**Hand-over note after the visit to the forming hall**

The customer wants a six-axis industrial arm with hydraulic lines to its tool. It stands on an existing platform and sets an oil-tempered platen on work in front of and below it. Two people do this now with a hoist.

**Work**
- Payload 165 kg, platen tool included. Load moments: 900 N m about wrist roll and bend, 450 N m about the flange axis.
- Reach 3,095 mm, vertical axis to wrist centre. The platen must get 1.8 m below the platform, and the arm must turn 180° each way.
- Axis speeds, base to flange: 110, 100, 110, 150, 150 and 220°/s.
- Return to a taught point within ±0.5 mm.

**Site**
- Platform threads: eight M20 at (±270, ±190) and (±190, ±270) mm. The front edge is 400 mm ahead of their centre.
- Four M12 threads, 110 x 224 mm apart, centred 960 mm behind and 520 mm left, are free for supporting the oil lines.
- At most 1,850 kg on the platform, tool included, control cabinet excluded.
- Three-phase power and a hydraulic pack are both there. Mineral oil, up to 160 bar and 70 °C: pressure and drain DN25, return DN32.
- Oil mist and dust.

**Tool**
- Tool flange to ISO 9409-1-125-6-M10.
- Platen face at least 200 x 400 mm, leaning 13° to the flange.
- Two pressure signals from the tool, at 24 V.

**Business**
- 300 a year, at a middle price.
- We build it in our own machine works. There is no money for permanent moulds or dies, and our gear shop cuts straight teeth only.

# The design

## What the shelf and the platen ask

The payload weighs 165 x 9.81 = 1,619 N. At 900 N m its centre may lie 0.56 m from the wrist centre. On the tool's centre line the platen's face lies less than 215 + 319 = 534 mm away, and the tool's own centre is nearer, so the tool fits that limit.

## Design decisions

**1. Electric axes, oil only for the tool.** Hydraulic axes would use the pack that is there. But a single-vane actuator turns about 280° and the base needs 360°, and every joint would need its own lines. Six servo motors with brakes and absolute encoders drive the axes.

**2. The shoulder stands ahead of the platform.** It is 720 mm forward and 600 mm up. With the shoulder above the vertical axis, an arm 65° below level would meet the platform 600/tan 65° = 280 mm out, 120 mm short of the edge. The links are 1,075 mm and √(1,280² + 225²) = 1,300 mm, so the reach is 720 + 1,075 + 1,300 = 3,095 mm.

**3. A spring balancer carries part of the arm.** At full stretch, weight puts an estimated 10.3 kN m on J2, whose reducer is rated 4.9.
- A counterweight giving 6.2 kN m on a 0.5 m lever would weigh 6,200/(9.81 x 0.5) = 1,260 kg. That breaks the platform limit.
- Three nested springs in a swinging drum give 53 N/mm together. They pull 53 x 305 mm = 16 kN at the start and 53 x 735 mm = 39 kN at most.
- The rod's eye sits on an overhung pin, 218 mm from J2, so that the rod passes the hub over 185° of travel.
- The drum lies 270 mm off centre and twists the shoulder by 39 kN x 0.27 m = 10.5 kN m. A gusset from the turret's beam to its deck resists this.

**4. The joints are reducers with their own main bearings.** Cycloidal units carry the links directly, which saves separate bearings and their housings. Only J5 adds a ball bearing, on its far side. Rated torque is the lesser of the reducer's rating and 0.8 x motor torque x ratio. For J1 that is 0.8 x 30 x 49 x 90/22 = 4.8 kN m.

| Axis | Asked, kN m | Rated / peak, kN m | Motor at full axis speed, rpm |
|---|---|---|---|
| J1 | 6.1 to bring the payload alone to speed in 0.5 s | 4.8 / 12 | 3,680 |
| J2 | 3.4 to 4.7 after the balancer, to 30° below level (estimate) | 4.9 / 12 | 3,930 |
| J3 | 1,619 N x 1.86 m = 3.0, plus the forearm | 4.9 / 10 | 3,940 |
| J4 | 0.90 | 1.2 / 2.8 | 3,180 |
| J5 | 0.90 | 1.1 / 2.7 | 3,060 |
| J6 | 0.45 | 0.6 / 1.5 | 3,080 |

**5. The wrist motors stay at the elbow.** Two 15 kg motors moved 1.3 m out to the wrist would add 30 x 9.81 x 1.3 = 0.38 kN m to J2, which is overloaded in some poses already. Instead, three concentric shafts of 60, 40 and 20 mm run through the forearm. Straight-toothed mitre and spur gears take the drive round the bend. Each mitre gear sits on a shim that sets its mesh.

**6. Iron behind, aluminium in front.** Base, turret, lower arm and elbow housing are ductile iron. Forearm, wrist housing and yoke are A356-T6, because their weight hangs furthest out; the wrist's cheek stays iron. The forearm tube is 150 mm outside and 122 mm inside. The payload stresses its rear end by 2,420 N m / 186,000 mm³ = 13 MPa.

**7. A stop that gives a full turn.** A fixed stop would block part of the circle with its own width. A peg on the turret instead pushes a dog that swings 32° aside before it holds. It holds about 3° past 180°.

**8. Oil lines outside, cables up through J1.** The opening through J1 is 81 mm. One 48 mm and one 36 mm hose side by side already need 84 mm.
- The hoses run from a post to the turret, up the lower arm and over the elbow to steel pipes on the forearm.
- Clamps grip them on the turret. Smooth guides let them slide on the post and the lower arm.
- Two 28 mm cable trunks and the J1 and J2 leads rise through J1 and take its twist over a metre or more. A bracket holds the trunks clear of the balancer rod.

**9. The tool block is the heat exchanger.** Oil runs out along one 18 mm gallery, across, back along the other and out by a check valve. Two pressure switches screw into the galleries' far ends. Their leads run to a fused 24 V terminal board in a sealed box at the elbow. The platen is a separate plate, so it can be changed without opening the oil circuit.

## Making 300 a year

- **Large bodies:** sand castings, generally with 1.1° draft and 3 to 6 mm stock on machined faces. Patterns suit this volume and need no permanent mould.
- **Gears:** 16MnCr5, cut, case-hardened, plain bores ground.
- **Shafts:** turned or sawn, then ground; splines hobbed with relief behind them.
- **Brackets, tool frame, box:** laser-cut S235, bent or welded. Plates that carry threads are drilled in a jig.
- **Springs:** hot-coiled, peened and pre-set by a spring maker.
- **Bought:** motors, reducers, bearings, seals, hoses, fittings, clamps, connectors.

## Assembly and service

1. Bolt down the base. Fit dog, centre pipe, J1 reducer and centre gear.
2. Lower the turret with its stopper, then add seal and J1 motor.
3. Fit the J2 reducer, lower arm and J2 motor.
4. Fit the elbow housing with its reducer, then the J3 motor.
5. Build forearm, shafts and wrist on the bench. Bolt them on and add the wrist motors.
6. Close the balancer in a press. Hang it on its two trunnion pins, then fit crank pin and bearing.
7. Fit connectors, guard and box, then brackets, pipes, post, tool and hoses.

Grease nipples and drain plugs are reached from outside. An 8 mm pin through two links sets the zero of J1 to J3; marks set J4 to J6.

## Check against the brief

- **Wrist moments:** met on ratings, 1.1 kN m or more against 0.9, and 0.6 against 0.45.
- **Payload:** missed as a lasting load in some poses, where J2 needs up to 5.9 kN m against 4.9. Its peak of 12 covers them for a short time. J2 needs a reducer for well over 5.9 kN m, since a stronger J3 motor adds to its load, and a motor of well over 5,900/(0.8 x 236) = 31.3 N m, both heavier. J3 with the forearm's own weight is to be tested.
- **Reach:** met, 3,095 mm.
- **Depth:** met in geometry. The elbow hangs 374 mm below the platform, the forearm 1,280 mm more and the tool over 500 mm more, about 2.15 m.
- **Full turn:** met by the stop, but only with the arm raised on the post's side. The oil post stands 1,092 mm from the axis and is taller than the 600 mm high shoulder, so the controller needs a barred zone round it. Hose travel is to be tested.
- **Speeds:** missed by J2 and J3 under full load, and in doubt for J4 and J5; J1 and J6 are to be tested. The motors must be ordered for 4,000 rpm and give little torque there. Lifting the full load, J2 needs 4,700/(0.8 x 236) = 25 N m down to 30° below level and up to 31.3 elsewhere, so it and J3 will fall short: both motors must be chosen by torque at full speed. So must those of J4 and J5, which need 900 N m x 2.62 rad/s / 0.8 = 2.9 kW and have 2.5.
- **Repeatability:** to be tested. No encoder sits on a joint's output.
- **Mass:** met on the estimate, 1,640 kg with the present drives. Heavier ones may add 210 kg at most.
- **Platform threads and tool flange:** met. The base has eight 24 mm holes at (±270, ±190) and (±190, ±270) mm, the post four of 13.5 mm, 110 x 224 mm apart, and the flange six M10 on a 125 mm circle.
- **Platen:** met, 223 x 450 mm at 13°.
- **Oil:** hose sizes met up to the tool. The fittings narrow the lines to 22 and 30 mm, and the tool's passages narrow to 16 mm. The pipes see up to 53 MPa at 160 bar, in the return pipe. The pressure is not met yet: ISO 8434-1 rates the 28L and 35L fittings for 100 bar, so they need their maker's rating for 160 or must become S series. A hose type for 160 bar is still to be named. Seals are NBR, which takes mineral oil at 70 °C; the circuit is to be proof-tested.
- **Pressure signals:** met, two switches.
- **Oil mist and dust:** joints and box are sealed; to be tested.
- **Volume and tooling:** tooling met, with sand moulds and straight teeth. The machine hours for 300 a year are still to be counted.
- **Price:** not costed.

**Weak spots I accept, save where a change or an open point is named**
- The springs reach an estimated 805 MPa and come close to solid at the end of J2's travel. They depend on pre-setting, which the spring maker must confirm. Their fatigue life stays open until he confirms that too: a swing from upright to 30° below level changes their stress by 380 to 415 MPa. If they break, J2's brake must hold arm and payload alone, with at least 10,300/236 = 44 N m.
- J2 needs an estimated 5.4 kN m at the deepest reach with the forearm level, and up to 5.9 with the elbow folded over backward. Both exceed 4.9, so time there is limited with the present drive.
- The 4,900 N m ratings of the J1 and J3 reducers are high for their size. Confirm them before ordering.
- The balancer's side pull turns the J2 seat by an estimated 1.5 mrad.
- The hoses narrow the wrist's travel, and the controller holds it there. An overrun could tear one and spray hot oil, so the controller needs safety-rated limits that stop J4 to J6 first, which aren't specified yet. Their angles are still to be found, by turning the wrist slowly with the hoses on and no oil in them, then taking off what each axis still turns while it stops from full speed.
- J2, J3, J4 and J6 have no hard stops. J2 and J3 could crush someone and need buffered stops, to be sized for full speed and load.

## A weak shoulder and missing stops

The model below doesn't have the stronger drive and brake for J2, the stronger motor for J3, the stops for both or the 160 bar fittings and hoses yet. Once the drives are chosen, their seats in turret, lower arm and elbow housing have to be drawn to suit, and the stops sized with them. These changes, the choice of J4 and J5 motors, the springs' fatigue life, the barred zone round the post and the wrist limits with their angles hold up its release.

design.py (build123d, millimetres) builds the pieces and their assembly, and ends with product, the parts list, where each made piece names the folder of its shop programs. Its other words: bodies: what moves as one, the first standing still; joins: how the copies of a body hold; joints: a tree, each at 0 in the pose drawn; after: joints that move first; stops: copies that meet at the end of a range; loops: pins that close a linkage; couples: gears, screws, belts and cables; followers: pushed along until they touch; springs: their two ends; cables: drawn only; order: each copy with the way it comes from, and how far; show: about six seconds of the product at work; stands: false if it is held, hung or bolted down; mounted: what a wall, door or bench holds; slack: loose by nature, but captive; pushed: stays until it is moved on; edge: stands at a table's edge; yearly: how many are made in a year; spec: the ratings, loads, sizes and flows of such a product; drives: what moves each axis; tools: tool points with their payload. Part 1 of 6:

FILE: design.py
"""Six-axis shelf robot, 165 kg payload and 3095 mm reach, with a three-line hydraulic dress pack and a platen tool."""

import math
from collections import namedtuple
from functools import cache

from build123d import *


# ---------------------------------------------------------------- kinds of feature

WAYS = {"+X": ((1, 0, 0), (0, 1, 0)), "-X": ((-1, 0, 0), (0, -1, 0)), "+Y": ((0, 1, 0), (-1, 0, 0)),
        "-Y": ((0, -1, 0), (1, 0, 0)), "+Z": ((0, 0, 1), (1, 0, 0)), "-Z": ((0, 0, -1), (1, 0, 0))}
MIDDLE = ((0, 0),)
Holes = namedtuple("Holes", "plane points d depth kind pitch", defaults=("drill", 0))  # drilled, reamed or tapped
Seat = namedtuple("Seat", "plane d depth inner points", defaults=(0, 0, MIDDLE))  # a spot face, a bore, or the room round a spigot
Flat = namedtuple("Flat", "plane u0 u1 v0 v1 r", defaults=(31.5,))  # a milled pad
Slot = namedtuple("Slot", "plane point d depth")  # for a dowel: it points at the pilot, so that the pilot centres and the dowel only clocks
Round = namedtuple("Round", "start outside inside", defaults=((),))  # a turned piece: steps of (diameter, end)
PITCH = {3: 0.5, 4: 0.7, 5: 0.8, 6: 1, 8: 1.25, 10: 1.5, 12: 1.75, 16: 2, 20: 2.5}
CLEAR = {3: 3.4, 4: 4.5, 5: 5.5, 6: 6.6, 8: 9, 10: 11, 12: 13.5, 16: 17.5, 20: 24}
HEAD = {3: (5.5, 2.5), 4: (7, 3), 5: (8.5, 4), 6: (10, 5), 8: (13, 6), 10: (16, 8), 12: (18, 10), 16: (24, 14), 20: (30, 17)}  # ISO 4762: head, key
CLINCH = {3: (4.2, 6.3, 1.5), 4: (5.4, 7.9, 2)}  # self-clinching nuts: shank, body, height
KEYS = {20: (6, 6, 3.5), 24: (8, 7, 4), 35: (10, 8, 5), 40: (8, 7, 4), 60: (8, 7, 4), 136: (12, 8, 5)}  # DIN 6885 sections, small ones in hollow shafts: width, height, depth
KEY_L = {20: 14, 40: 18, 60: 16}  # in hubs that are shrunk on
SPLINES, SPLINE_PLAY, HOB_ROOM, RELIEF_R = {20: (0.8, 23), 40: (1, 38)}, 0.04, 9, 1.5  # involute splines: module, teeth; play; relief behind them, and its corners on the long shafts


def facing(way, x=0, y=0, z=0):
    """The plane through a point that looks one way; on upright planes v is up."""
    return Plane((x, y, z), x_dir=WAYS[way][1], z_dir=WAYS[way][0])


def polar(r, angle):
    return r * math.cos(math.radians(angle)), r * math.sin(math.radians(angle))


def ring(d, count, start=0):
    return tuple(polar(d / 2, start + 360 * k / count) for k in range(count))


def both(*points):
    """Points, and their images across the u axis."""
    return tuple((u, side * v) for u, v in points for side in (1, -1))


def tapped(plane, points, d, depth, pitch=0):
    return Holes(plane, points, d, depth, "tap", pitch or PITCH[d])


def tapped_through(plane, points, d, thickness):
    return tapped(plane, points, d, thickness + 3 * PITCH[d])


def zero_mark(plane):
    """One of two witness marks that stand in line at an axis's zero."""
    return Holes(plane, MIDDLE, 3, 2)


def bearing_seat(plane, size, depth=0):
    """An N6 bore for a bearing (bore, outside, width)."""
    return Seat(plane, size[1] - PRESS, depth or size[2])


def o_ring_recess(plane, d):
    """The mouth of a pilot bore, widened so that an O-ring is squeezed on the spigot."""
    return Seat(plane, d + 2 * GROOVE_DEPTH - 2 * SLIP, GROOVE_W)


def clamping_holes(plane, points, depth):
    """Holes for the screws that hold a casting on the mill, their heads sunk under the finished face."""
    return Holes(plane.offset(OVER), points, FIXTURE, depth + OVER), Holes(plane.offset(OVER), points, FIXTURE_HEAD, OVER + 6, "cone")


# ---------------------------------------------------------------- axes and pose

SHOULDER_X, SHOULDER_Z, LOWER_ARM, ELBOW_OFFSET, FOREARM, FLANGE = -720, 600, 1075, 225, 1280, 215
LEAN, DROOP, BEND = 30, 12, 78  # lower arm back from upright, forearm below level, wrist down
ARM = Pos(SHOULDER_X, 0, SHOULDER_Z) * Rot(0, LEAN, 0)
ELBOW = ARM * Pos(0, 0, LOWER_ARM) * Rot(0, -LEAN - DROOP, 0)
WRIST = ELBOW * Pos(-FOREARM, 0, ELBOW_OFFSET)
YOKE = WRIST * Rot(0, -BEND, 0)
TOOL = YOKE * Pos(-FLANGE, 0, 0) * Rot(0, 90, 0)

DRAFT, STOCK, LEAD, OVER = 1.1, 3, 0.5, 12  # casting draft, machining stock, lead-in chamfer, room cleared over a seat
PRESS, SLIP, FIXTURE, FIXTURE_HEAD = 0.012, 0.06, 7, 18  # interference, play of a spigot, clamping holes of the castings
BLEND, RUNNING, RACEWAY = 6, 0.04, 0.015  # inside corners of the castings; play of a journal; what a needle raceway lies under size
SHIM, WASHER = 0.5, (10.5, 20, 2)  # DIN 988 shims, picked for the mesh; hardened washers on aluminium
ZERO_PIN = 8  # a pin through two links sets J1 to J3: turret ahead, lower arm upright, forearm level
SHRINK = {20: 0.026, 40: 0.042, 60: 0.046, 136: 0.05}  # interference of the gears that go on warm: twice IT6 or more
CORD, GROOVE_W, GROOVE_DEPTH = 3, 4, 2.4  # O-rings, squeezed a fifth
SLOT_PLAY, SLOT_RUN = 0.04, 1  # a dowel's play across its slot, and its room to each end
PUSH_FIT = 0.016  # play of a keyed gear that slides on cold and is clamped by an end screw
CLAMP_GAP = 0.3  # a shaft ends short of its hub, so that the end washer bears on the hub

# ---------------------------------------------------------------- bought drives

Motor = namedtuple("Motor", "square corner flange spigot circle screw shaft reach stator brake encoder rotor seal socket collar end_screw grams")
MAIN_MOTOR = Motor(174, 22, 18, 114.3, 200, 12, 35, 60, 185, 40, 35, 96, 120, 40, 40, 12, (15500, 6200, 2800, 500))
WRIST_MOTOR = Motor(130, 24, 12, 110, 145, 8, 24, 58, 150, 40, 35, 66, 114, 28, 30, 8, (9600, 3300, 1700, 400))
MOTOR_SPIGOT, MOTOR_COLLAR, MOTOR_KEY_L, SIGNAL_D, SOCKET_H = 5, 8, 40, 18, 12
CENTRE_THREAD, PINION_WASHER, PINION_WELL = {8: 19, 12: 28}, {8: (9, 28, 3), 12: (13.5, 44, 4)}, {8: 32, 12: 45}  # by the end screw: DIN 332-2 depth, ISO 7094 washer, its counterbore
Reducer = namedtuple("Reducer", "flange thick spigot back barrel carrier out pilot bore screw bolts sunk out_screw out_bolts dowel ratio grams")
ELBOW_RING = ring(206, 18, 10) + tuple(polar(84, group + a) for group in (20, 140, 260) for a in (-20, 0, 20))
J2_UNIT = Reducer(370, 38, 310, 35, 92, 262, 100, 150, 60, 12, ring(342, 16, 11.25), 0, 12, ring(224, 30), (0, -88), 236, (22000, 32500, 1500))
J3_UNIT = Reducer(316, 24, 250, 66, 24, 232, 30, 130, 60, 12, ring(284, 12, 15), 13, 12, ELBOW_RING, polar(82, 80), 215, (12000, 23800, 1200))
J4_UNIT = Reducer(224, 25, 170, 48, 25, 158, 40, 100, 76, 8, ring(200, 12, 15), 9, 10, ring(134, 12, 15), (0, 68), 53, (5000, 6300, 700))
J5_UNIT = Reducer(214, 20, 160, 25, 20, 140, 25, 70, 40, 8, ring(190, 12, 15), 9, 10, ring(110, 8, 22.5), (55, 0), 51, (4200, 4600, 700))
J6_UNIT = Reducer(170, 16, 124, 26, 16, 112, 18, 40, 20, 8, ring(152, 8, 22.5), 9, 8, ring(97, 12, 15), (0, -48.5), 35, (2200, 3000, 200))
PILOT, OUT_THREAD, SOFT_THREAD = 6, 2.2, 2.75  # length of an output pilot; thread depths in diameters, in a carrier and in aluminium
OUT_DOWEL, WRIST_SEAL, J4_SUNK = (8, 16), 106, 19  # the dowel that clocks each output; J4's face O-ring, and its screws' heads inside the carrier

# ---------------------------------------------------------------- base and J1

FOOT, FOOT_H, FOOT_R, COLUMN_D, BASE_TOP, BASE_ROOM, BASE_ROOF = 620, 28, 70, 440, 200, 396, 160
RIB_W, RIB_H, RIB_FOOT, RIB_TOP = 26, 165, 385, 320
SNOUT_X, SNOUT_W, SNOUT_H, SNOUT_WALL = 390, 290, 185, 22
J1_Z, J1_CARRIER, J1_HEIGHT, J1_BORE, J1_BARREL, J1_FLANGE, J1_RATIO = 195, 340, 103, 136, 400, 490, 49
J1_FLANGE_H, J1_SUNK, TURRET_Z, DECK_Z = 40, 17, 260, 380
PIPE_D, PIPE_BORE, PIPE_FLANGE, PIPE_SEAT, SEAL_D, SEAL_H = 100, 88, 134, 10, 125, 12
CENTRE_PIPE = Round(J1_Z - PIPE_SEAT, ((PIPE_FLANGE - SLIP, J1_Z), (PIPE_D, DECK_Z + 6)), ((PIPE_BORE, DECK_Z + 6),))
ANCHORS = Holes(facing("+Z", z=FOOT_H - STOCK), both((270, 190), (-270, 190), (190, 270), (-190, 270)), CLEAR[20], FOOT_H)
J1_CARRIER_TAPS = tapped_through(facing("+Z", z=J1_Z), ring(260, 12, 15), 16, J1_Z - BASE_ROOF)
PIPE_TAPS = tapped(facing("+Z", z=J1_Z - PIPE_SEAT), ring(118, 4, 45), 6, 13)
STOPPER_R, STOPPER_D, STOPPER_ROOT, STOPPER_SEAT, STOPPER_FOOT, STOPPER_T = 268, 34, 4, 267, (-58, 22, -78, 78), 26
DOG_X, DOG_Z, DOG_T, DOG_HUB, DOG_NOSE, DOG_L, DOG_SWING, DOG_LUG, DOG_PIVOT = 355, SNOUT_H + STOCK, 15, 28, 12, 112, 32, 40, 25
DOG_FLANK = DOG_SWING - math.degrees(math.asin((DOG_HUB - DOG_NOSE) / DOG_L))
DOG_LUGS = both(tuple((Pos(DOG_X, 0) * Rot(0, 0, -DOG_FLANK) * Pos(-70, DOG_HUB + DOG_LUG / 2)).position)[:2])
DOG_BORE = Holes(facing("+Z", DOG_X, 0, DOG_Z), MIDDLE, DOG_PIVOT, 33, "ream")
DOG_PIN = Round(-30, ((DOG_PIVOT + 0.05, 0), (DOG_PIVOT + 3 - 0.2, DOG_T + 0.5), (38, DOG_T + 8)))
J1_DRAIN_Y, J1_DRAIN_Z = 140, 177  # the old grease leaves under the reducer
J1_DRAIN = tapped(facing("+Y", 0, COLUMN_D / 2 - 3, J1_DRAIN_Z), MIDDLE, 10, 17)
J1_DRAIN_WAY = (Holes(facing("+Z", 0, J1_DRAIN_Y, J1_Z), MIDDLE, 12, J1_Z - J1_DRAIN_Z + 5), Holes(J1_DRAIN.plane, MIDDLE, 8.5, J1_DRAIN.plane.origin.Y - J1_DRAIN_Y))
LIFTING_TAPS = tapped_through(facing("+Z", z=FOOT_H), both((110, 270), (-110, 270)), 20, FOOT_H)  # for the two transport brackets
J1_ZERO = (polar(267, 20),)
EARTH_TAP = tapped(facing("-Z", 150, -60, BASE_ROOF), MIDDLE, 8, 14)
GROMMET_D, GROMMET_BORE, GROMMET_T = PIPE_BORE + 1, 81, 10  # an open edge guard: the cables twist freely in it, and their plugs pass
TRUNK_D, LEAD_D, WIRE_D, THIN_WIRE_D = 28, (14, 8), 6, 5
TWIN, TWIN_PITCH = (80, 30, 43), 45  # twin clamp DIN 3015-3 group 4D, with its cover plate
TRUNK_IN_PIPE, J1_IN_PIPE, J2_IN_PIPE = ((-20, -16), (-20, 16)), ((15, -24), (12, 28)), ((22, -5), (26, 14))  # power with brake, then signal
BASE_CUTS = (Flat(facing("-Z"), -FOOT / 2 - 5, SNOUT_X + 25, -FOOT / 2 - 5, FOOT / 2 + 5),
             Seat(facing("+Z", z=BASE_TOP), COLUMN_D + 6), Seat(facing("+Z", z=BASE_TOP), J1_CARRIER, BASE_TOP - J1_Z),
             Seat(facing("+Z", z=J1_Z), PIPE_FLANGE, PIPE_SEAT), Seat(ANCHORS.plane, 38, points=ANCHORS.points),
             o_ring_recess(facing("+Z", z=J1_Z), PIPE_FLANGE), Seat(DOG_BORE.plane, 2 * DOG_HUB + 8), J1_CARRIER_TAPS, PIPE_TAPS, DOG_BORE, EARTH_TAP,
             *J1_DRAIN_WAY, J1_DRAIN, LIFTING_TAPS, Holes(facing("+Z", z=SNOUT_H), J1_ZERO, ZERO_PIN, 14, "ream"))
PANEL_T = 5
PANEL_TAPS = tapped(facing("+X", SNOUT_X, 0, SNOUT_H / 2), both((133, 60), (-133, 60)), 6, 14)
INLETS, INLET, INLET_CUTOUT = ((-48, 0), (2, 0), (-98, 0)), (43, 120, 29), (35, 112)  # J1 and J2; signals; J3 to J6. Housings of size 24B
INLET_SCREWS, BATTERY_SCREWS = both((16, 65), (-16, 65)), both((0, 62))
BATTERY_AT, BATTERY = (74, 0), (84, 104, 72)
PANEL_UNIT_TAPS = tapped_through(PANEL_TAPS.plane.offset(PANEL_T), tuple((at[0] + u, v) for at in (*INLETS, BATTERY_AT) for u, v in (INLET_SCREWS if at in INLETS else BATTERY_SCREWS)), 4, PANEL_T)

# ---------------------------------------------------------------- balancer

BALANCER_Y, TRUNNION_X, TRUNNION_Z, CRANK_X, CRANK_Z = -270, 210, 680, 204, 78
CRANK = (ARM * Pos(CRANK_X, BALANCER_Y, CRANK_Z)).position
ROD_SPAN = math.hypot(TRUNNION_X - CRANK.X, TRUNNION_Z - CRANK.Z)
DRUM = Pos(TRUNNION_X, BALANCER_Y, TRUNNION_Z) * Rot(0, -90 - math.degrees(math.asin((TRUNNION_Z - CRANK.Z) / ROD_SPAN)), 0)
DRUM_D, DRUM_BORE, DRUM_BACK, DRUM_FLOOR, DRUM_FRONT, DRUM_EDGE, DRUM_HOLE, DRUM_PILOT = 376, 340, -232, -210, 565, 42, 150, 346
DRUM_BOSS, DRUM_BOSS_D, LUGS, LUG_D, LUG_TOP = 196, 100, ((100, -105), (-100, -105), (100, 475), (-100, 475)), 46, 218
FORK_IN, FORK_OUT, TRUNNION_D, TRUNNION_CAP, TRUNNION_CAP_T, TRUNNION_BEARING = 202, 255, 55, 104, 15, (40, 62, 22)
# All three pivots of the balancer align themselves, and the drum floats along its pins to where the eye stands
TRUNNION_BALL, DRUM_FLOAT = (*TRUNNION_BEARING[:2], 28), 1
BALL_DEPTH = FORK_OUT - DRUM_BOSS + (TRUNNION_BEARING[2] - TRUNNION_BALL[2]) / 2
TRUNNION_BOLTS = ring(82, 4, 45)
TRUNNION_PIN = Round(-TRUNNION_CAP_T, ((TRUNNION_CAP, 0), (TRUNNION_D - SLIP, BALL_DEPTH - DRUM_FLOAT), (TRUNNION_BALL[0] - RACEWAY, BALL_DEPTH + TRUNNION_BALL[2])))
CAP_D, CAP_T = 210, 6
CAP_TAPS = tapped(facing("-Z", z=DRUM_BACK), ring(186, 4, 45), 6, 13)
JACK_TAPS = tapped_through(CAP_TAPS.plane, ring(186, 2), 16, DRUM_FLOOR - DRUM_BACK)  # two jack screws push the rod out to meet its pin
LUG_TAPS = tapped(facing("+X", LUG_TOP), LUGS, 12, 22)  # for eyebolts
DRUM_TAPS = tapped(facing("+Z", z=DRUM_FRONT), ring(361, 16, 11.25), 8, 26)
DRUM_CUTS = (Seat(DRUM_TAPS.plane, DRUM_D + 8), Seat(DRUM_TAPS.plane, DRUM_PILOT, 6), DRUM_TAPS, Seat(CAP_TAPS.plane, CAP_D + 6), CAP_TAPS, JACK_TAPS, LUG_TAPS,
             *(cut for way, side in (("+Y", 1), ("-Y", -1)) for cut in (Seat(facing(way, y=side * DRUM_BOSS), DRUM_BOSS_D + 8), bearing_seat(facing(way, y=side * DRUM_BOSS), TRUNNION_BEARING),
                                                                         Seat(facing(way, y=side * (DRUM_BOSS - TRUNNION_BEARING[2])), 52, 8))))
DRUM_JIG = clamping_holes(CAP_TAPS.plane, ring(186, 8, 22.5), 26)
ROD_D, GUIDE_D, GUIDE_FLANGE, GUIDE_FLANGE_T, LID_T, LID_SPIGOT, LID_GROOVE, STEP = 50, 85, 118, 10, 30, 5, 15, 12
SPRINGS, SPRING_PRELOAD, SPRING_PLAY = ((332, 28, 8.1), (268, 22, 10), (216, 18, 11.7)), 305, 2  # outside, wire, active coils
PLATE_D, PLATE_BACK, PLATE_SEAT = 332, -183, -165
PLATE_FRONT, LID_SEAT, LID_FRONT = PLATE_SEAT + 3 * STEP, DRUM_FRONT - LID_SPIGOT, DRUM_FRONT + LID_T
SPRING_STEPS = tuple(outer - 2 * wire - SPRING_PLAY for outer, wire, coils in SPRINGS)
LID_STEPS = (*(LID_SEAT + LID_GROOVE - k * STEP for k in range(3)), LID_SEAT - 3 * STEP)  # the three springs' seats, and the end of the guide's boss
BUSH_TAPS = tapped(facing("+Z", z=LID_FRONT), ring(101, 4, 45), 6, 13)
LID_CUTS = (Seat(facing("-Z", z=LID_STEPS[3]), SPRING_STEPS[2] + 10), Seat(facing("-Z", z=LID_STEPS[3]), SPRING_STEPS[1] + 10, LID_STEPS[2] - LID_STEPS[3], SPRING_STEPS[2]),
            *(Seat(facing("-Z", z=LID_STEPS[k + 1]), SPRINGS[0][0] + 2 * SPRING_PLAY, STEP, SPRING_STEPS[k]) for k in (1, 0)), Seat(facing("-Z", z=LID_SEAT), DRUM_D + 10, 0, SPRINGS[0][0]),
            Seat(facing("-Z", z=LID_SEAT), DRUM_D + 14, LID_SPIGOT, DRUM_PILOT - 2 * SLIP), Seat(facing("-Z", z=LID_STEPS[3]), GUIDE_D, LID_FRONT - LID_STEPS[3] + 0.5),
            Seat(BUSH_TAPS.plane, DRUM_D + 10), Holes(BUSH_TAPS.plane, DRUM_TAPS.points, CLEAR[8], LID_T + 4), BUSH_TAPS)
VENTS = ring(130, 4)
LID_JIG = (*clamping_holes(BUSH_TAPS.plane, VENTS, 78), clamping_holes(LID_CUTS[0].plane, VENTS, 78)[1])
PLATE_CUTS = (*(Seat(facing("+Z", z=PLATE_SEAT + (k + 1) * STEP), PLATE_D + 10, STEP, SPRING_STEPS[k]) for k in (2, 1, 0)),
              Seat(facing("+Z", z=PLATE_FRONT), 42.5, PLATE_FRONT - PLATE_BACK + 0.5))
PLATE_JIG = (Holes(facing("+Z", z=PLATE_FRONT), VENTS, FIXTURE, PLATE_FRONT - PLATE_BACK + 4),)
# The guide reaches into the inner spring. Its two bushes take the overhung plate and springs at 1.2 MPa, and grease lies between them
GUIDE_L, GUIDE_FRONT, ROD_BUSH, BUSH_PRESS, ROD_WIPER = 250, LID_FRONT + GUIDE_FLANGE_T, (ROD_D + 0.08, 55, 60), 0.06, (ROD_D, 60, 7)
BUSH_Z = (GUIDE_FRONT - GUIDE_L, GUIDE_FRONT - ROD_WIPER[2] - ROD_BUSH[2])
ROD_GUIDE = Round(BUSH_Z[0], ((GUIDE_D - 1, LID_STEPS[3] - 2), (GUIDE_D - SLIP, LID_FRONT), (GUIDE_FLANGE, GUIDE_FRONT)), ((ROD_BUSH[1], BUSH_Z[1] + ROD_BUSH[2]), (ROD_WIPER[1], GUIDE_FRONT)))
GUIDE_GREASE = tapped(facing("+Z", 0, -36, GUIDE_FRONT), MIDDLE, 6, 9)
GUIDE_WAYS = (Holes(facing("-Y", 0, -GUIDE_D / 2, BUSH_Z[1] - 4), MIDDLE, 5, 18), Holes(GUIDE_GREASE.plane, MIDDLE, 5, GUIDE_FRONT - BUSH_Z[1] + 3))
EYE_D, EYE_W, EYE_NECK, EYE_THREAD, NUT_THREAD, NUT, EYE_BEARING = 120, 56, 95, (30, 2), (42, 3), (65, 34), (50, 90, 23)
ROD_END = round(ROD_SPAN - EYE_NECK, 2)
BALANCER_ROD = Round(PLATE_BACK - 37, ((NUT_THREAD[0], PLATE_FRONT), (ROD_D, ROD_END), (27, ROD_END + 8), (EYE_THREAD[0], ROD_END + 40)))
EYE_TAPS = tapped(facing("+Z", z=EYE_W / 2), ring(105, 4, 45), 6, 13)
EYE_SEAL, EYE_LIP, PIN_COLLAR, PIN_WASHER = (58, 72, 8), 6, (EYE_W - EYE_BEARING[2]) / 2 + 1, (CLEAR[10], 57, 4)
EYE_CUTS = (bearing_seat(EYE_TAPS.plane, EYE_BEARING, (EYE_W + EYE_BEARING[2]) / 2), Seat(facing("+Z", z=-EYE_BEARING[2] / 2), EYE_SEAL[1], (EYE_W - EYE_BEARING[2]) / 2 - EYE_LIP),
            Seat(facing("+Z", z=EYE_LIP - EYE_W / 2), 62, EYE_LIP + 0.5), EYE_TAPS, tapped(facing("+X", EYE_NECK), MIDDLE, EYE_THREAD[0], 43, EYE_THREAD[1]))
EAR_Y, EAR_D, PIN_DEPTH = BALANCER_Y + EYE_W / 2 + 1, 96, 80
CRANK_PIN = Round(2 - PIN_DEPTH, ((EYE_BEARING[0] + 0.05, 0), (EYE_SEAL[0], PIN_COLLAR), (EYE_BEARING[0] + PRESS, PIN_COLLAR + EYE_BEARING[2] - 0.1)))

# ---------------------------------------------------------------- turret

HUB_D, SKIRT_D, SKIRT_Z, HUB_TOP, GEAR_ROOM, GEAR_ROOF = 424, 570, (263, 310), 388, 364, 352
J1_MODULE, J1_PINION, J1_WHEEL, J1_TEETH_Z = 3, 22, 90, (316, 340)
J1_MOTOR_Y = J1_MODULE * (J1_PINION + J1_WHEEL) / 2
J2_FACE, J2_MOTOR_FACE, WALL_STOCK = -25, 60, 4
J2_ZERO, J3_ZERO = (-40, 203), (-70, -178)  # from each axis
BEAM = ((SHOULDER_X, SHOULDER_Z, 225), (-300, 285, 20), (-175, 285, 20), (-175, 385, 20), (-330, 600, 60))
BEAM_WALL, BEAM_WINDOWS, BEAM_WINDOW_D, J2_ROOM = 22, ((-440, 430), (-300, 420)), 80, (390, 8, 31)
BEAM_ROOM = ((-298, 297, 10), (-187, 297, 10), (-187, 381, 10), (-338, 591, 10))
GUSSET, GUSSET_PLAN = ((-660, 366), (-270, 270), (-263, 299), (-653, 395)), ((-660, 0), (-285, -330), (-250, -330), (-250, 0))  # from the beam's underside to the deck, against the balancer's offset pull
STOPPER_PAD = (-STOPPER_R + STOPPER_FOOT[0] - 4, -250, STOPPER_SEAT - 2 * STOCK, 306, 4)
CHEEK, CHEEK_WALL = ((-295, 262, 25), (295, 262, 45), (295, 690, 40), (160, 715, 40), (-295, 640, 35)), 38
CHEEK_POCKET, CHEEK_RECESS = ((-70, 400, 20), (175, 400, 20), (165, 625, 20), (50, 605, 20)), 18
POST, POST_BACK, POST_T = ((TRUNNION_X, TRUNNION_Z, 58), (130, 320, 20), (255, 320, 20)), BALANCER_Y + FORK_OUT, 36
MOTOR_BOSS, PINION_ROOM = (104, 268), (72, 238, 297)  # half width and reach
J1_BOLTS = Holes(facing("+Z", z=302), tuple(polar(228, group + a) for group in (46, 134, 226, 314) for a in (-8, 0, 8)), CLEAR[16], 46)
J1_PIN = Slot(facing("-Z", z=TURRET_Z), (0, 228), 12, 18)
J1_MOTOR = facing("+Z", 0, J1_MOTOR_Y, DECK_Z)
J2_MOTOR = facing("+Y", SHOULDER_X, J2_MOTOR_FACE, SHOULDER_Z)
J2_MOUNT = facing("-Y", SHOULDER_X, J2_FACE, SHOULDER_Z)
CHEEK_FACE = facing("-Y", y=BALANCER_Y - FORK_OUT)
TRUNNIONS = (facing("-Y", TRUNNION_X, BALANCER_Y - FORK_OUT, TRUNNION_Z), facing("+Y", TRUNNION_X, BALANCER_Y + FORK_OUT, TRUNNION_Z))
BULKHEAD_TAPS = tapped(CHEEK_FACE, ((228, 398), (200, 570)), 12, 22)
CLAMP_PLATE_TAPS = tapped(CHEEK_FACE, ((-14, 614), (-235, 400)), 12, 22)
HARNESS_TAPS = tapped(CHEEK_FACE, ((-262, 610), (-246, 594)), 6, 15)
SHELF_TAPS = tapped(facing("+Y", y=POST_BACK), ((-180, 555), (-235, 555)), 12, 25)
TURRET_GREASE = (tapped(facing("+Z", z=DECK_Z), ((-60, -110),), 10, 36, 1), tapped(J2_MOTOR, ((0, 138),), 10, 34, 1))
TURRET_DRAINS = (tapped(facing("+Z", z=DECK_Z), ((40, -118),), 12, 36), tapped(J2_MOTOR, ((0, -138),), 12, 35))
STOPPER_TAPS = tapped(facing("-Z", -STOPPER_R, 0, STOPPER_SEAT), both((6, 60), (-42, 60)), 16, 27)
DECK_CLAMP = facing("+Z", -70, -352, SKIRT_Z[1]).rotated((0, 0, 130))
DECK_TAP, SPARE_TAPS = tapped(DECK_CLAMP, MIDDLE, 8, 16), tapped(CHEEK_FACE, ((200, 352), (226, 350)), 10, 16)


def motor_seat(plane, motor, depth):
    return Seat(plane, motor.spigot, depth), tapped(plane, ring(motor.circle, 4, 45), motor.screw, 1.25 * motor.screw + 5)


def reducer_seat(plane, unit, room, thread=2.25):
    return Seat(plane, unit.flange + 6), Seat(plane, unit.spigot, unit.back + room), tapped(plane, unit.bolts, unit.screw, thread * unit.screw)


def output_seat(plane, unit, d):
    """The face and pilot bore that take a reducer's output, which looks the other way."""
    return Seat(plane, d), Seat(plane, unit.pilot, PILOT + 1)


def output_holes(plane, unit, grip):
    return Holes(plane, tuple((-u, v) for u, v in unit.out_bolts), CLEAR[unit.out_screw], grip + 4)


def output_dowel(plane, unit):
    return Slot(plane, (-unit.dowel[0], unit.dowel[1]), OUT_DOWEL[0], OUT_DOWEL[1] / 2 + 3)


TURRET_CUTS = (Seat(J1_PIN.plane, J1_FLANGE + 8), Seat(J1_PIN.plane, J1_BARREL, J1_Z + J1_HEIGHT + 2 - TURRET_Z), J1_PIN,
               Seat(J1_MOTOR, 236), *motor_seat(J1_MOTOR, MAIN_MOTOR, DECK_Z - GEAR_ROOF + 1), Seat(facing("+Z", z=DECK_Z), 150), Seat(facing("+Z", z=DECK_Z), SEAL_D, SEAL_H),
               Seat(J1_BOLTS.plane, 27, points=J1_BOLTS.points),
               *(Seat(taps.plane, 30, points=taps.points) for taps in TURRET_GREASE + TURRET_DRAINS),
               Flat(STOPPER_TAPS.plane, STOPPER_FOOT[0] - 10, STOPPER_FOOT[1] + 1, STOPPER_FOOT[2] - 10, STOPPER_FOOT[3] + 10, 12), STOPPER_TAPS,
               *reducer_seat(J2_MOUNT, J2_UNIT, 0, 1.75), Seat(J2_MOTOR, 236), *motor_seat(J2_MOTOR, MAIN_MOTOR, J2_MOTOR_FACE - J2_ROOM[2] + 1),
               Seat(TRUNNIONS[0], 130), Seat(TRUNNIONS[1], TRUNNION_CAP + 8),
               *(cut for plane in TRUNNIONS for cut in (Seat(plane, TRUNNION_D, FORK_OUT - FORK_IN + 1), tapped(plane, TRUNNION_BOLTS, 8, 18))),
               BULKHEAD_TAPS, CLAMP_PLATE_TAPS, HARNESS_TAPS, SHELF_TAPS, *TURRET_GREASE, *TURRET_DRAINS, DECK_TAP, SPARE_TAPS,
               Holes(facing("+Z", z=SKIRT_Z[1]), J1_ZERO, ZERO_PIN, 50, "ream"), Holes(J2_MOUNT.offset(WALL_STOCK), (J2_ZERO,), ZERO_PIN, 95, "ream"))
TURRET_JIG = (*(Holes(plane.offset(WALL_STOCK), ring(410, 16), FIXTURE, 48) for plane in (J2_MOUNT, J2_MOTOR)),
              Holes(CHEEK_FACE, ((-160, 610), (-110, 610), (-60, 610), (-120, 560), (-170, 560)), FIXTURE, CHEEK_WALL + 2),
              Holes(facing("+Z", z=SKIRT_Z[1]), both(*(polar(267, a) for a in (25, 35, 45, 55, 125, 135, 145, 155))), FIXTURE, 52))

# ---------------------------------------------------------------- lower arm

ARM_PARTING, ARM_WALL, ARM_EDGE, ARM_PAD_Y = -222, 18, (16, 6), -395
SHOULDER_HUB, ELBOW_HUB, J3_FACE = 186, 162, -188
ARM_IN, ARM_TOP_IN = J2_FACE - J2_UNIT.out, J3_FACE - J3_UNIT.out
SHOULDER_OUT, SHOULDER_RING_Y, ELBOW_OUT, ELBOW_RING_Y = -192, -160, -316, -285
HORN, HORN_RIM = ((CRANK_X, CRANK_Z, 76), (524, 460, -400)), 22  # it spreads the crank pin's moment over a third of the hub
CRANK_ANGLE = math.degrees(math.atan2(CRANK_Z, CRANK_X))
ARM_SIDE = ((0, 0, SHOULDER_HUB), *HORN, (812, 560, -700), (412, 790, -300), (0, LOWER_ARM, ELBOW_HUB), (-412, 790, -300), (-812, 560, -700))
ARM_INNER = ((ARM_IN + STOCK, -220), (ARM_IN + STOCK, 215, 200), (-205, 620, 600), (ARM_TOP_IN + STOCK, 860, 600), (ARM_TOP_IN + STOCK, 1280))
ARM_OUTER = ((ELBOW_OUT, 1280), (ELBOW_OUT, 905, 100), (-382, 770, 150), (-382, 540, 300), (SHOULDER_OUT, 120, 150), (SHOULDER_OUT, -220))
ARM_ROOM, ARM_WINDOWS, ARM_WINDOW_D = (110, 1300), ((0, 400), (0, 740)), 84
CABLE_SLOTS, CABLE_SLOT = ((0, 385), (0, 772)), (100, 150)
SHOULDER_RECESS, SHOULDER_BOSS, ELBOW_RECESS, ELBOW_WELL, ELBOW_WELL_Y = 312, 186, 240, 134, -255
RIM_PAD, RIM_PAD_H, RIM_PAD_SEAT = (160, 182, -7, 7, 4), 18, Plane(facing("-Y", y=SHOULDER_OUT + 14).location * Rot(0, 0, 225))  # a small lug on the shoulder hub's rim
ELBOW_LUG, ELBOW_LUG_L, ELBOW_LUG_SEAT = (150, 171, -10, 10, 4), 40, Plane(facing("-Y", 0, ARM_PARTING, LOWER_ARM).location * Rot(0, 0, 25))  # and one on the elbow hub's
ARM_BOSS_D, ARM_BOSS_TAPS = 30, tapped(facing("-Y", 0, -342, 880), ring(140, 2), 8, 16)  # for the user's brackets
ARM_PADS, ARM_PAD = ((76, 447), (-76, 447), (76, 710), (-76, 710)), (36, 70)
FRAME_TAPS = tapped(facing("-Y", y=ARM_PAD_Y), tuple((x, z + dz) for x, z in ARM_PADS for dz in (-19, 19)), 10, 18)
EAR = facing("-Y", CRANK_X, EAR_Y, CRANK_Z)
SHOULDER_SEAT, ELBOW_SEAT = facing("+Y", y=ARM_IN), facing("+Y", 0, ARM_TOP_IN, LOWER_ARM)


def on_arm_skin(low, high, along):
    """A place on the slope between two corners of the arm's outer face."""
    return Plane(facing("-Y", 0, *low[:2]).location * Rot(math.degrees(math.atan2(low[0] - high[0], high[1] - low[1])), 0, 0) * Pos(0, along))


# A bracket holds the trunks outboard of the plane that the balancer's rod and eye sweep, so that their whole loop lies on that side of it
BRACKET_Y, BRACKET_W, HARNESS_T = -350, 90, 6
BRACKET_TAPS = tapped_through(on_arm_skin(ARM_OUTER[4], ARM_OUTER[3], 64), ring(56, 2), 8, ARM_WALL)
BRACKET_KNEE = BRACKET_TAPS.plane.from_local_coords((0, 30, HARNESS_T / 2))
ARM_CLAMPS = (facing("-Y", 0, BRACKET_Y, round(BRACKET_KNEE.Z) + 60), on_arm_skin(ARM_OUTER[2], ARM_OUTER[1], 108))
ARM_ZEROS = tuple(Holes(seat.offset(STOCK), ((-u, v),), ZERO_PIN, 14, "ream") for seat, (u, v) in ((SHOULDER_SEAT, J2_ZERO), (ELBOW_SEAT, J3_ZERO)))
ARM_CUTS = (*output_seat(SHOULDER_SEAT, J2_UNIT, 2 * SHOULDER_HUB + 8), output_holes(SHOULDER_SEAT, J2_UNIT, ARM_IN - SHOULDER_RING_Y), output_dowel(SHOULDER_SEAT, J2_UNIT),
            *output_seat(ELBOW_SEAT, J3_UNIT, 2 * ELBOW_HUB + 8), output_holes(ELBOW_SEAT, J3_UNIT, ARM_TOP_IN - ELBOW_RING_Y), output_dowel(ELBOW_SEAT, J3_UNIT),
            Seat(facing("-Y", y=SHOULDER_RING_Y), 250, 0, 198), Seat(facing("-Y", 0, ELBOW_RING_Y, LOWER_ARM), 232),
            Seat(FRAME_TAPS.plane, 84, points=ARM_PADS), FRAME_TAPS, Seat(EAR, EAR_D + 10), Seat(EAR, EYE_BEARING[0], PIN_DEPTH), *ARM_ZEROS, ARM_BOSS_TAPS, BRACKET_TAPS, tapped_through(ARM_CLAMPS[1], MIDDLE, 8, ARM_WALL))
ARM_JIG = tuple(Holes(facing("+Y", 0, y, z), both((-25, 15), (0, 15), (25, 15)), FIXTURE, 45) for y, z in ((-135, 335), (-203, 817)))

# ---------------------------------------------------------------- elbow housing and its gears

ELBOW_PARTING, ELBOW_WALL_Y, ELBOW_SIDE_Y, J3_MOTOR_Y, ELBOW_DISC, ELBOW_CUP = J3_FACE - STOCK, -175, 145, -90, 348, 290
GEARBOX_FRONT, GEARBOX_BACK, GEARBOX_HALF, GEARBOX_BORE, GEARBOX_DEPTH = -246, -140, 151, 230, 84
GEARBOX_ROOM, GEARBOX_RIB = (-208, -167, 121, 124), ((-121, 84),)
ELBOW_WALL = ((-236, -110, 30), (-210, -199, 10), (-40, -199, 60), (64, 0), (64, 312, 10), (-140, 370, 30), (-236, 370, 30))
WEB_X, WEB_FACE, WEB_BOTTOM, SCALLOP_D, SCALLOP_Y = (-215, -181), -206, -199, 30, (-97, -153)
MODULE, PINION_TEETH, WHEEL_TEETH, SPUR_TEETH, GEAR_W, BACKLASH = 2, 25, 60, 59, 16, 0.15
WRIST_MOTORS = tuple(facing("+X", GEARBOX_BACK, y, ELBOW_OFFSET + z) for y, z in ((-85, 0), (51, 68), (51, -68)))  # J4, J5, J6
GEAR_PLANES = (1049, 1070, 1091)  # from the wrist centre
J3_MOUNT, J3_MOTOR = facing("-Y", y=J3_FACE), facing("+Y", y=J3_MOTOR_Y)
FOREARM_TAPS = tapped(facing("-X", GEARBOX_FRONT, 0, ELBOW_OFFSET), ring(252, 12, 15), 10, 23)
GUARD_TAPS = tapped_through(facing("-X", WEB_FACE), ((35, -170), (-65, -170)), 8, WEB_X[1] - WEB_FACE)
JUNCTION, JUNCTION_AT, JUNCTION_PITCH = (120, 190, 75), (-15, -55), 214
JUNCTION_TAPS = tapped(facing("-X", WEB_FACE), tuple((JUNCTION_AT[0] + side * JUNCTION_PITCH / 2, JUNCTION_AT[1]) for side in (1, -1)), 6, 15)
NEAR_LEG_HOLES = Holes(facing("-Y", y=ELBOW_PARTING), ((10, 200), (42, 200)), CLEAR[8], 30)
FAR_LEG_TAPS = tapped(facing("+Y", y=ELBOW_SIDE_Y), ((197, -78), (197, -112)), 8, 18)
GEARBOX_SIDE = facing("+Y", y=ELBOW_SIDE_Y - STOCK)
ELBOW_GREASE = (tapped(GEARBOX_SIDE, ((195, 260),), 10, 35, 1), tapped(J3_MOTOR, ((-103, 0),), 10, 34, 1))  # wrist gearbox and J3
ELBOW_DRAINS = (tapped(GEARBOX_SIDE, ((195, 195),), 12, 33), tapped(J3_MOTOR, ((0, -103),), 12, 34))
ELBOW_ZERO = Holes(facing("-Y", y=ELBOW_PARTING), (J3_ZERO,), ZERO_PIN, 18, "ream")
ELBOW_CUTS = (*reducer_seat(J3_MOUNT, J3_UNIT, 4), NEAR_LEG_HOLES, Seat(J3_MOTOR, 232), *motor_seat(J3_MOTOR, MAIN_MOTOR, 32), FAR_LEG_TAPS,
              Seat(GEARBOX_SIDE, 30, points=ELBOW_GREASE[0].points + ELBOW_DRAINS[0].points), *ELBOW_GREASE, *ELBOW_DRAINS,
              Flat(FOREARM_TAPS.plane, -165, 210, -170, 170), Seat(FOREARM_TAPS.plane, GEARBOX_BORE, GEARBOX_DEPTH), o_ring_recess(FOREARM_TAPS.plane, GEARBOX_BORE), FOREARM_TAPS,
              Seat(FOREARM_TAPS.plane.offset(-GEARBOX_DEPTH), 36, 7),
              Flat(GUARD_TAPS.plane, -175, 125, -230, 30), GUARD_TAPS, JUNCTION_TAPS,
              *(cut for plane in WRIST_MOTORS for cut in (Flat(plane, -66, 66, -66, 66, 25), *motor_seat(plane, WRIST_MOTOR, 6), Seat(plane.offset(-6), 58, 23))))
ELBOW_JIG = (*clamping_holes(J3_MOUNT, ring(298, 12, 180)[:-1], 20), Holes(GUARD_TAPS.plane.offset(OVER), tuple((u, v) for u in (-95, -25, 50) for v in (-105, -55, -5)), FIXTURE, 42))

# ---------------------------------------------------------------- forearm and drive shafts, measured from the wrist centre

FOREARM_FRONT, FOREARM_BACK, FOREARM_FLANGE_T, FOREARM_SPIGOT, TUBE_D = 240, FOREARM + GEARBOX_FRONT, 25, 11, 150
FOREARM_SKIN = ((230, 114), (280, 114, 5), (286, 103, 4), (300, 100, 15), (330, TUBE_D / 2, 30), (939, TUBE_D / 2, 60), (969, 83, 40), (996, 86, 12), (1006, 138, 2), (1060, 138))
FOREARM_ROOM = ((190, 81), (289, 81, 4), (320, 61, 20), (985, 61, 20), (1015, 38, 10), (1100, 38))
BOSS_D, BOSS_TOP = 46, 85
BOSS_TAPS = tapped(facing("+Z", z=BOSS_TOP), ((856, 0), (688, 0), (520, 0)), 10, 16)  # M10 eyebolt points
BELL_PAD, BELL_TOP = (272, 314, -48, 48, 12), 116
J4_GREASE = tapped(facing("+Z", 294, 0, BELL_TOP), MIDDLE, 10, 42, 1)
J4_DRAIN = tapped_through(facing("-Z", 336, 0, -80), MIDDLE, 16, 19)
FOREARM_MARK = zero_mark(facing("-Y", FOREARM_FRONT + 6, -FOREARM_SKIN[0][1]))
J4_MOUNT, FOREARM_END = facing("-X", FOREARM_FRONT), facing("+X", FOREARM_BACK + FOREARM_SPIGOT)
B6912, B6008, B6812, B6004, HK4016, HK2016 = (60, 85, 13), (40, 68, 15), (60, 78, 10), (20, 42, 12), (40, 47, 16), (20, 26, 16)
SEAL_PLATE_D, SEAL_PLATE_X, SEAL_PLATE_MOUTH, SHAFT_SEAL = 128, (348, 364), facing("-X", 316), (60, 80, 8)  # the back wall of J4's grease room, behind both ports
FOREARM_BACK_FACE = Seat(facing("-X", FOREARM_BACK - FOREARM_FLANGE_T), 290, 0, 228)
FOREARM_CUTS = (*reducer_seat(J4_MOUNT, J4_UNIT, 4, SOFT_THREAD), Seat(FOREARM_END, 284), Seat(FOREARM_END, 284, FOREARM_SPIGOT, GEARBOX_BORE - 2 * SLIP),
                bearing_seat(FOREARM_END, B6912), Seat(SEAL_PLATE_MOUTH, SEAL_PLATE_D + 12), Seat(SEAL_PLATE_MOUTH, SEAL_PLATE_D, SEAL_PLATE_X[1] - SEAL_PLATE_MOUTH.origin.X))
FOREARM_HOLES = Holes(facing("+X", FOREARM_BACK), FOREARM_TAPS.points, CLEAR[10], FOREARM_FLANGE_T + 8)
FOREARM_JIG = clamping_holes(FOREARM_END, ring(112, 12), 62)
JIG_PLUG_TAPS, JIG_PLUG_L = tapped(FOREARM_END.offset(-9), FOREARM_JIG[0].points, 8, 12, 1), 8  # the clamping holes pass the gearbox's wall, and are plugged
# keys: middle and length; seats: needle bearings inside; where raceway and spline begin; where a running fit ends
Shaft = namedtuple("Shaft", "d bore start end keys seats raceway spline running", defaults=(0,))
KEYED = {20: (27, KEY_L[20]), 40: (52, KEY_L[40])}  # under the mitre gears
# The J5 and J6 gears float on their splines. A wave spring under the end washer holds all three thrust bearings shut, whatever the lengths and the warmth
WAVE_SPRING, END_WASHER = (20.4, 25, 4), (8.4, 24, 2)
SHAFT_LAP = 1.5  # the J4 and J5 shafts reach so far past their thrust bearings, into the next gear
J4_SHAFT = Shaft(60, 46, 235, GEAR_PLANES[1] + SHAFT_LAP, ((263, 45), (GEAR_PLANES[0] + GEAR_W / 2, KEY_L[60])), ((HK4016, 1030),), 0, 0, 1026)  # it floats in its reducer
J5_SHAFT = Shaft(40, 25, 40.25, GEAR_PLANES[2] + SHAFT_LAP, (KEYED[40],), ((HK2016, 40.25), (HK2016, 1067)), 122, 1071)
J6_SHAFT = Shaft(20, 0, 18, GEAR_PLANES[2] + GEAR_W + WAVE_SPRING[2], (KEYED[20],), (), 36, 1093)
SPUR_Y, SPUR_HUB, COLLAR_D = 124, 118, 26
SPINDLE = Shaft(20, 0, 18, SPUR_Y + GEAR_W - CLAMP_GAP, (KEYED[20],), (), 0, SPUR_HUB + HOB_ROOM - 1)
Mitre = namedtuple("Mitre", "module teeth face bore hub back")
LARGE_MITRE, SMALL_MITRE = Mitre(4, 22, 12, 40, 58, 64), Mitre(3, 17, 9, 20, 34, 34)

# ---------------------------------------------------------------- wrist

NECK_D, NECK_BORE, WRIST_FLANGE_D, WRIST_FLANGE_T, WRIST_BACK = 114, 62, 166, 24, FOREARM_FRONT - J4_UNIT.out
BARREL_D, BARREL_ROOM, BARREL_Y, J5_FACE, CASE_IN, CASE_OUT, CASE_FLOOR = 152, 136, -76, 95, -80, -152, -118
WRIST_NECK = ((0, NECK_D / 2), (175, NECK_D / 2, 3), (180, WRIST_FLANGE_D / 2, 2), (215, WRIST_FLANGE_D / 2))
WRIST_BARREL = ((-108, 34), (BARREL_Y, 34), (BARREL_Y + 6, BARREL_D / 2, 6), (42, BARREL_D / 2, 4), (50, J5_UNIT.flange / 2, 5), (110, J5_UNIT.flange / 2))
J5_MOUNT, NECK_BEARING_X, SPINDLE_BEARING_Y, BLOCK_FLOOR = facing("+Y", y=J5_FACE), 105, -58, -42
SLEEVE_FLANGE, SLEEVE_FLANGE_T, SLEEVE_END = 90, 4, WRIST_BACK - PILOT - 0.1
WRIST_DRAIN = tapped(facing("+Z", 90, 0, NECK_D / 2), MIDDLE, 10, (NECK_D - NECK_BORE) / 2 + 6)
BARREL_DRAIN = tapped_through(facing("-Z", 0, 14, -BARREL_D / 2), MIDDLE, 16, (BARREL_D - BARREL_ROOM) / 2)
YOKE_SEAL, SEAL_LAND = (60, 72, 8), (52, 11)  # its lip runs on a hardened, plunge-ground sleeve: bore, length
WRIST_SPIGOT, WRIST_SEAT = facing("-Y", y=CASE_IN - B6812[2] - SEAL_LAND[1]), facing("+X", WRIST_BACK)
WRIST_TAPS = tapped_through(WRIST_SEAT, J4_UNIT.out_bolts, J4_UNIT.out_screw, WRIST_FLANGE_T)
MARK_LUGS = ((182, 202, -89, -66, 34), (78, 102, -70, -44, 14))  # J4 and J5: x and y from and to, half height
NECK_PAD, NECK_PAD_T, NECK_SEAT = (36, 34), 3, facing("-Z", 123, 0, -NECK_D / 2 - 2)

WRIST_HOLES = (WRIST_TAPS, BARREL_DRAIN, *(zero_mark(facing("-Y", (x0 + x1) / 2, y0)) for x0, x1, y0, *rest in MARK_LUGS))
WRIST_CUTS = (*reducer_seat(J5_MOUNT, J5_UNIT, 1, SOFT_THREAD), Seat(WRIST_SPIGOT, 76), Seat(WRIST_SPIGOT, 104, SEAL_LAND[1], SEAL_LAND[0] + 0.04),
              Seat(WRIST_SPIGOT.offset(-SEAL_LAND[1]), 104, B6812[2], B6812[0] + PRESS),
              bearing_seat(WRIST_SPIGOT, B6004, SPINDLE_BEARING_Y - WRIST_SPIGOT.origin.Y), Seat(facing("-Y", y=SPINDLE_BEARING_Y), 36, 8),
              *output_seat(WRIST_SEAT, J4_UNIT, WRIST_FLANGE_D + 34), output_dowel(WRIST_SEAT, J4_UNIT),
              bearing_seat(facing("+X", WRIST_BACK - PILOT - 1), B6008, WRIST_BACK - PILOT - 1 - NECK_BEARING_X),
              Seat(facing("+X", WRIST_BACK - PILOT - 1), SLEEVE_FLANGE + 1, SLEEVE_FLANGE_T))
WRIST_JIG = clamping_holes(J5_MOUNT, tuple(polar(95, a) for a in range(-120, 121, 30)), 58)
IDLER_X, J6_FACE, YOKE_PLATE_X, BLOCK_R, BLOCK_Y, BLOCK_ROOM = -MODULE * SPUR_TEETH, -184, -146, 38, 40, 31
CHEEK_Y, CHEEK_T, FOOT_HALF, COVER_T = J5_FACE + J5_UNIT.out, 24, 52, 10
CASE = ((74, 0), (72, 32, 10), (25, 74, 25), (-150, 74, 40), (-191, 62, 8), (-193, 0), (-191, -62, 8), (-150, -74, 40), (25, -74, 25), (72, -32, 10))
COVER_TAPS = tapped(facing("-Y", y=CASE_OUT), both((64, 27), (-38, 66.5), (-88, 66.5), (-176, 52)), 6, 14)
COVER_GREASE = tapped(facing("-Y", y=CASE_OUT - COVER_T), ((-150, 25), (20, 25)), 6, COVER_T + 3)
FOOT_TAPS = tapped(facing("+Y", y=CHEEK_Y), ((165, 0), *both((165, 21))), 12, 34)
FOOT_DOWEL = (12, 45)  # two of them take J5's torque from cheek to yoke
FOOT_DOWELS = Holes(FOOT_TAPS.plane, both((165, 42)), FOOT_DOWEL[0], 26, "ream")
J6_MOUNT, GEAR_ROOM_D = facing("-X", J6_FACE), MODULE * (SPUR_TEETH + 4)
YOKE_DRAIN = tapped_through(facing("+Z", IDLER_X / 2, (CASE_FLOOR + CASE_OUT) / 2, CASE[2][1]), MIDDLE, 10, 14)  # of the spur gears' room
# J6's own grease room is filled through the block's flank and empties through its roof, where the driver also reaches the idler's end screw
BLOCK_SIDE = ((IDLER_X, 0, BLOCK_R), (YOKE_PLATE_X - 10, 58, 6), (YOKE_PLATE_X - 10, -58, 6))
BLOCK_FLANK = math.degrees(math.atan2(BLOCK_SIDE[1][1], BLOCK_SIDE[1][0] - IDLER_X) - math.acos((BLOCK_R - BLOCK_SIDE[1][2]) / math.dist(BLOCK_SIDE[0][:2], BLOCK_SIDE[1][:2])))
J6_GREASE = tapped(Plane(Pos(IDLER_X, -20) * Rot(0, 90 - BLOCK_FLANK, 0) * Pos(-16, 0, BLOCK_R)), MIDDLE, 10, 20, 1)
J6_OUTLET = tapped_through(facing("+Y", IDLER_X, BLOCK_Y), MIDDLE, 16, BLOCK_Y - BLOCK_ROOM)
KEEPER_WASHER = (4.3, 12, 1)
KEEPER_TAPS = tapped(facing("-Y", y=CASE_FLOOR), tuple((x + u, v) for x in (0, IDLER_X) for u, v in ring(50, 3, 90)), 4, 11)  # they keep the outer bearings in
YOKE_CUTS = (Flat(FOOT_TAPS.plane, 130, 200, -85, 85), FOOT_TAPS, bearing_seat(facing("+Y", y=CASE_IN), B6812), Seat(facing("+Y", y=CASE_IN - B6812[2]), YOKE_SEAL[1], YOKE_SEAL[2] + 1),
             Seat(facing("+Y", y=CASE_IN - B6812[2] - YOKE_SEAL[2] - 1), YOKE_SEAL[0] + 2, SEAL_LAND[1] - YOKE_SEAL[2]),
             *reducer_seat(J6_MOUNT, J6_UNIT, 1, SOFT_THREAD), Flat(COVER_TAPS.plane, -205, 90, -90, 90),
             Seat(COVER_TAPS.plane, GEAR_ROOM_D, CASE_FLOOR - CASE_OUT, points=((0, 0), (IDLER_X, 0))),
             bearing_seat(facing("-Y", y=CASE_FLOOR), B6004), Seat(facing("-Y", y=CASE_FLOOR + B6004[2]), 36, 16),
             bearing_seat(facing("-Y", IDLER_X, CASE_FLOOR), B6004, SPINDLE_BEARING_Y - CASE_FLOOR), Seat(facing("-Y", IDLER_X, SPINDLE_BEARING_Y), 36, BLOCK_FLOOR - SPINDLE_BEARING_Y + 1), COVER_TAPS)
YOKE_HOLES = (YOKE_DRAIN, J6_GREASE, J6_OUTLET, KEEPER_TAPS, FOOT_DOWELS, zero_mark(facing("+X", CASE[0][0], CASE_IN - 6)), zero_mark(facing("+Z", J6_FACE + 6, 0, J6_UNIT.flange / 2 + 2)))
CHEEK_SIDE = ((0, 0, J5_UNIT.flange / 2), (-155, 138, -80), (-174, FOOT_HALF - 2, 10), (-174, 2 - FOOT_HALF, 10), (-155, -138, -80))
FOOT_U, FOOT_V = FOOT_DOWELS.points[1]
FOOT_SLOT = Slot(facing("-Y", -FOOT_U, CHEEK_Y), (0, FOOT_V), FOOT_DOWEL[0], CHEEK_T - 2)  # the upper dowel locates the cheek, the lower only clocks it
WRIST_CHEEK_CUTS = (Flat(facing("+Y", y=CHEEK_Y + CHEEK_T), -120, 200, -120, 120), Flat(facing("-Y", y=CHEEK_Y), -200, 120, -120, 120), Seat(facing("-Y", y=CHEEK_Y), J5_UNIT.pilot, PILOT + 1),
                    output_dowel(facing("-Y", y=CHEEK_Y), J5_UNIT), FOOT_SLOT)
CHEEK_OUT = WRIST_CHEEK_CUTS[0].plane
WRIST_CHEEK_HOLES = (Holes(CHEEK_OUT, J5_UNIT.out_bolts, CLEAR[10], CHEEK_T + 1), Holes(CHEEK_OUT, FOOT_TAPS.points, CLEAR[12], CHEEK_T + 1),
                     FOOT_DOWELS._replace(plane=CHEEK_OUT, points=FOOT_DOWELS.points[:1]), Holes(CHEEK_OUT, FOOT_DOWELS.points[1:], CLEAR[10], 6))  # the last vents the slot
WRIST_CHEEK_JIG = tuple(holes for side, cut in zip((-1, 1), WRIST_CHEEK_CUTS) for holes in clamping_holes(cut.plane, both((side * 60, 60), (side * -110, 25)), CHEEK_T / 2 + 1))
FLANGE_T = FLANGE + J6_FACE - J6_UNIT.out
TOOL_FLANGE = Round(0, ((160, FLANGE_T),), ((J6_UNIT.pilot, FLANGE_T - 6), (80, FLANGE_T)))  # ISO 9409-1-125-6-M10
FLANGE_TAPS = tapped_through(facing("+Z", z=FLANGE_T), ring(125, 6), 10, FLANGE_T)
FLANGE_DOWEL = Holes(FLANGE_TAPS.plane, ring(125, 1, 90), 10, FLANGE_T + 1, "ream")
FLANGE_SUNK = 8.5
FLANGE_SLOT, FLANGE_MARK = Slot(FLANGE_TAPS.plane, J6_UNIT.dowel, OUT_DOWEL[0], FLANGE_T + 0.5), zero_mark(facing("+Y", 0, 80, FLANGE_T / 2))
FLANGE_CUTS = (Holes(FLANGE_TAPS.plane, J6_UNIT.out_bolts, CLEAR[8], FLANGE_T + 1), Holes(FLANGE_TAPS.plane, J6_UNIT.out_bolts, 14, FLANGE_SUNK, "sink"), FLANGE_TAPS, FLANGE_DOWEL)

# ---------------------------------------------------------------- hoses, their fittings and their brackets

Bend = namedtuple("Bend", "rise angle radius run")  # the tube of a bent hose end
Line = namedtuple("Line", "hose thread flats bore tube ferrule ferrule_l elbow clamp_l clamp_h clamp_pitch")  # DIN 3015-1 clamps
CONES = {30: (24.3, 7.5), 36: (30.3, 7.5), 45: (38, 10.5)}  # 24 degree seats ISO 8434-1 22L, 28L and 35L, by their threads: mouth, depth
WELD_NIPPLE_L, GUIDE_PLAY = 26, 2
THIN, THICK = Line(36, 36, 46, 22, 30, 44, 57, Bend(99, 90, 45, 57), 71, 58, 52), Line(48, 45, 55, 30, 40, 58, 74, Bend(99, 90, 65, 98), 86, 66, 66)
LINES = (THIN, THIN, THICK)  # pressure, drain, return
# Bent ends lead the short hoses between the two bulkheads under the drum, at R300 (DN25) and R420 (DN32) or more
UNDER_BENDS, LINK_BENDS = (Bend(60, 60, 45, 36), THIN.elbow, Bend(70, 60, 65, 52)), (Bend(48, 30, 45, 22), None, None)
END_PITCH, END_L, UNION_HEX, UNION_BACK, SWIVEL_L, NIPPLE_L, LOCKNUT_H, CLAMP_W, CLAMP_CAP = 2, 16, 12, 42, 26, 44, 10, 30, 3
PLATE_T, BAR_T, SHEET_T = 12, 8, 2
BULKHEAD = ((178, 624, 6), (178, 550, 10), (258, 525, 15), (258, 445, 15), (208, 420, 10), (208, 378, 10), (292, 316, 10), (374, 316, 14), (374, 624, 14))
BULKHEAD_PORTS, SPARE_PORT, SPARE_COLLAR = ((334, 502), (334, 430), (334, 356)), (322, 586), (46, 54, 10)
CLAMP_PLATE = ((-182, 636, 6), (-292, 430, 10), (-255, 335, 10), (-170, 306, 10), (-100, 306, 6), (-100, 440, 20), (10, 590, 10), (10, 636, 6))
TURRET_CLAMPS = ((-162, 493), (-126, 437), (-132, 355))
HARNESS_PLATE = ((-316, 692, 4), (-384, 622, 4), (-312, 538, 4), (-218, 602, 4))
PLATE_CLAMP = Plane(facing("+Y", -349, CHEEK_FACE.origin.Y, 636).location * Rot(0, 0, -30))
PLATE_TAP, BRACKET_CLAMP_TAP = (tapped_through(plane, MIDDLE, 8, HARNESS_T) for plane in (PLATE_CLAMP, ARM_CLAMPS[0]))
TIE_HOLES = tuple((x + 13 * k, z + 9 * k) for x, z in ((-326, 592), (-304, 572)) for k in range(4)) + ((-312, 668), (-371, 621))
SHELF_Z, SHELF_X, SHELF_Y, SHELF_LEG, SHELF_PORTS = 610, (155, 470), 160, 530, ((428, 66), (380, 118), (325, 70))
FRAME, FRAME_WINDOW, FRAME_T = (-150, 112, 318, 856), (-55, 62, 500, 665), 10
BRIDGES, BRIDGE_X, BRIDGE_W, BRIDGE_FEET, FOOT_SIZE, FOOT_T = (347, 827), (-215, 112), 54, (-114, 76), (36, 62), 4
BRIDGE_CLAMPS, FRAME_CLAMPS = (-2, -86), ((18, 450), (18, 710))
BRIDGE_Y = ARM_PAD_Y - FRAME_T - FOOT_SIZE[1]
FOOT_SCREWS = both((24, 15))
RAIL_X, RAIL_W, RAIL_Z = (-700, -400), 72, ELBOW_OFFSET + BOSS_TOP
SADDLE = ((-100, 175, 6), (-82, 175, 3), (-82, 270, 30), (-36, 308, 20), (36, 308, 20), (82, 270, 30), (82, 195, 3), (139, 195, 3), (139, 322, 3), (-70, 322, 20), (-112, 270, 30))
STAND, STAND_Y = ((-760, 322), (-470, 322), (-470, 375, 10), (-680, 440, 10), (-760, 440)), -22
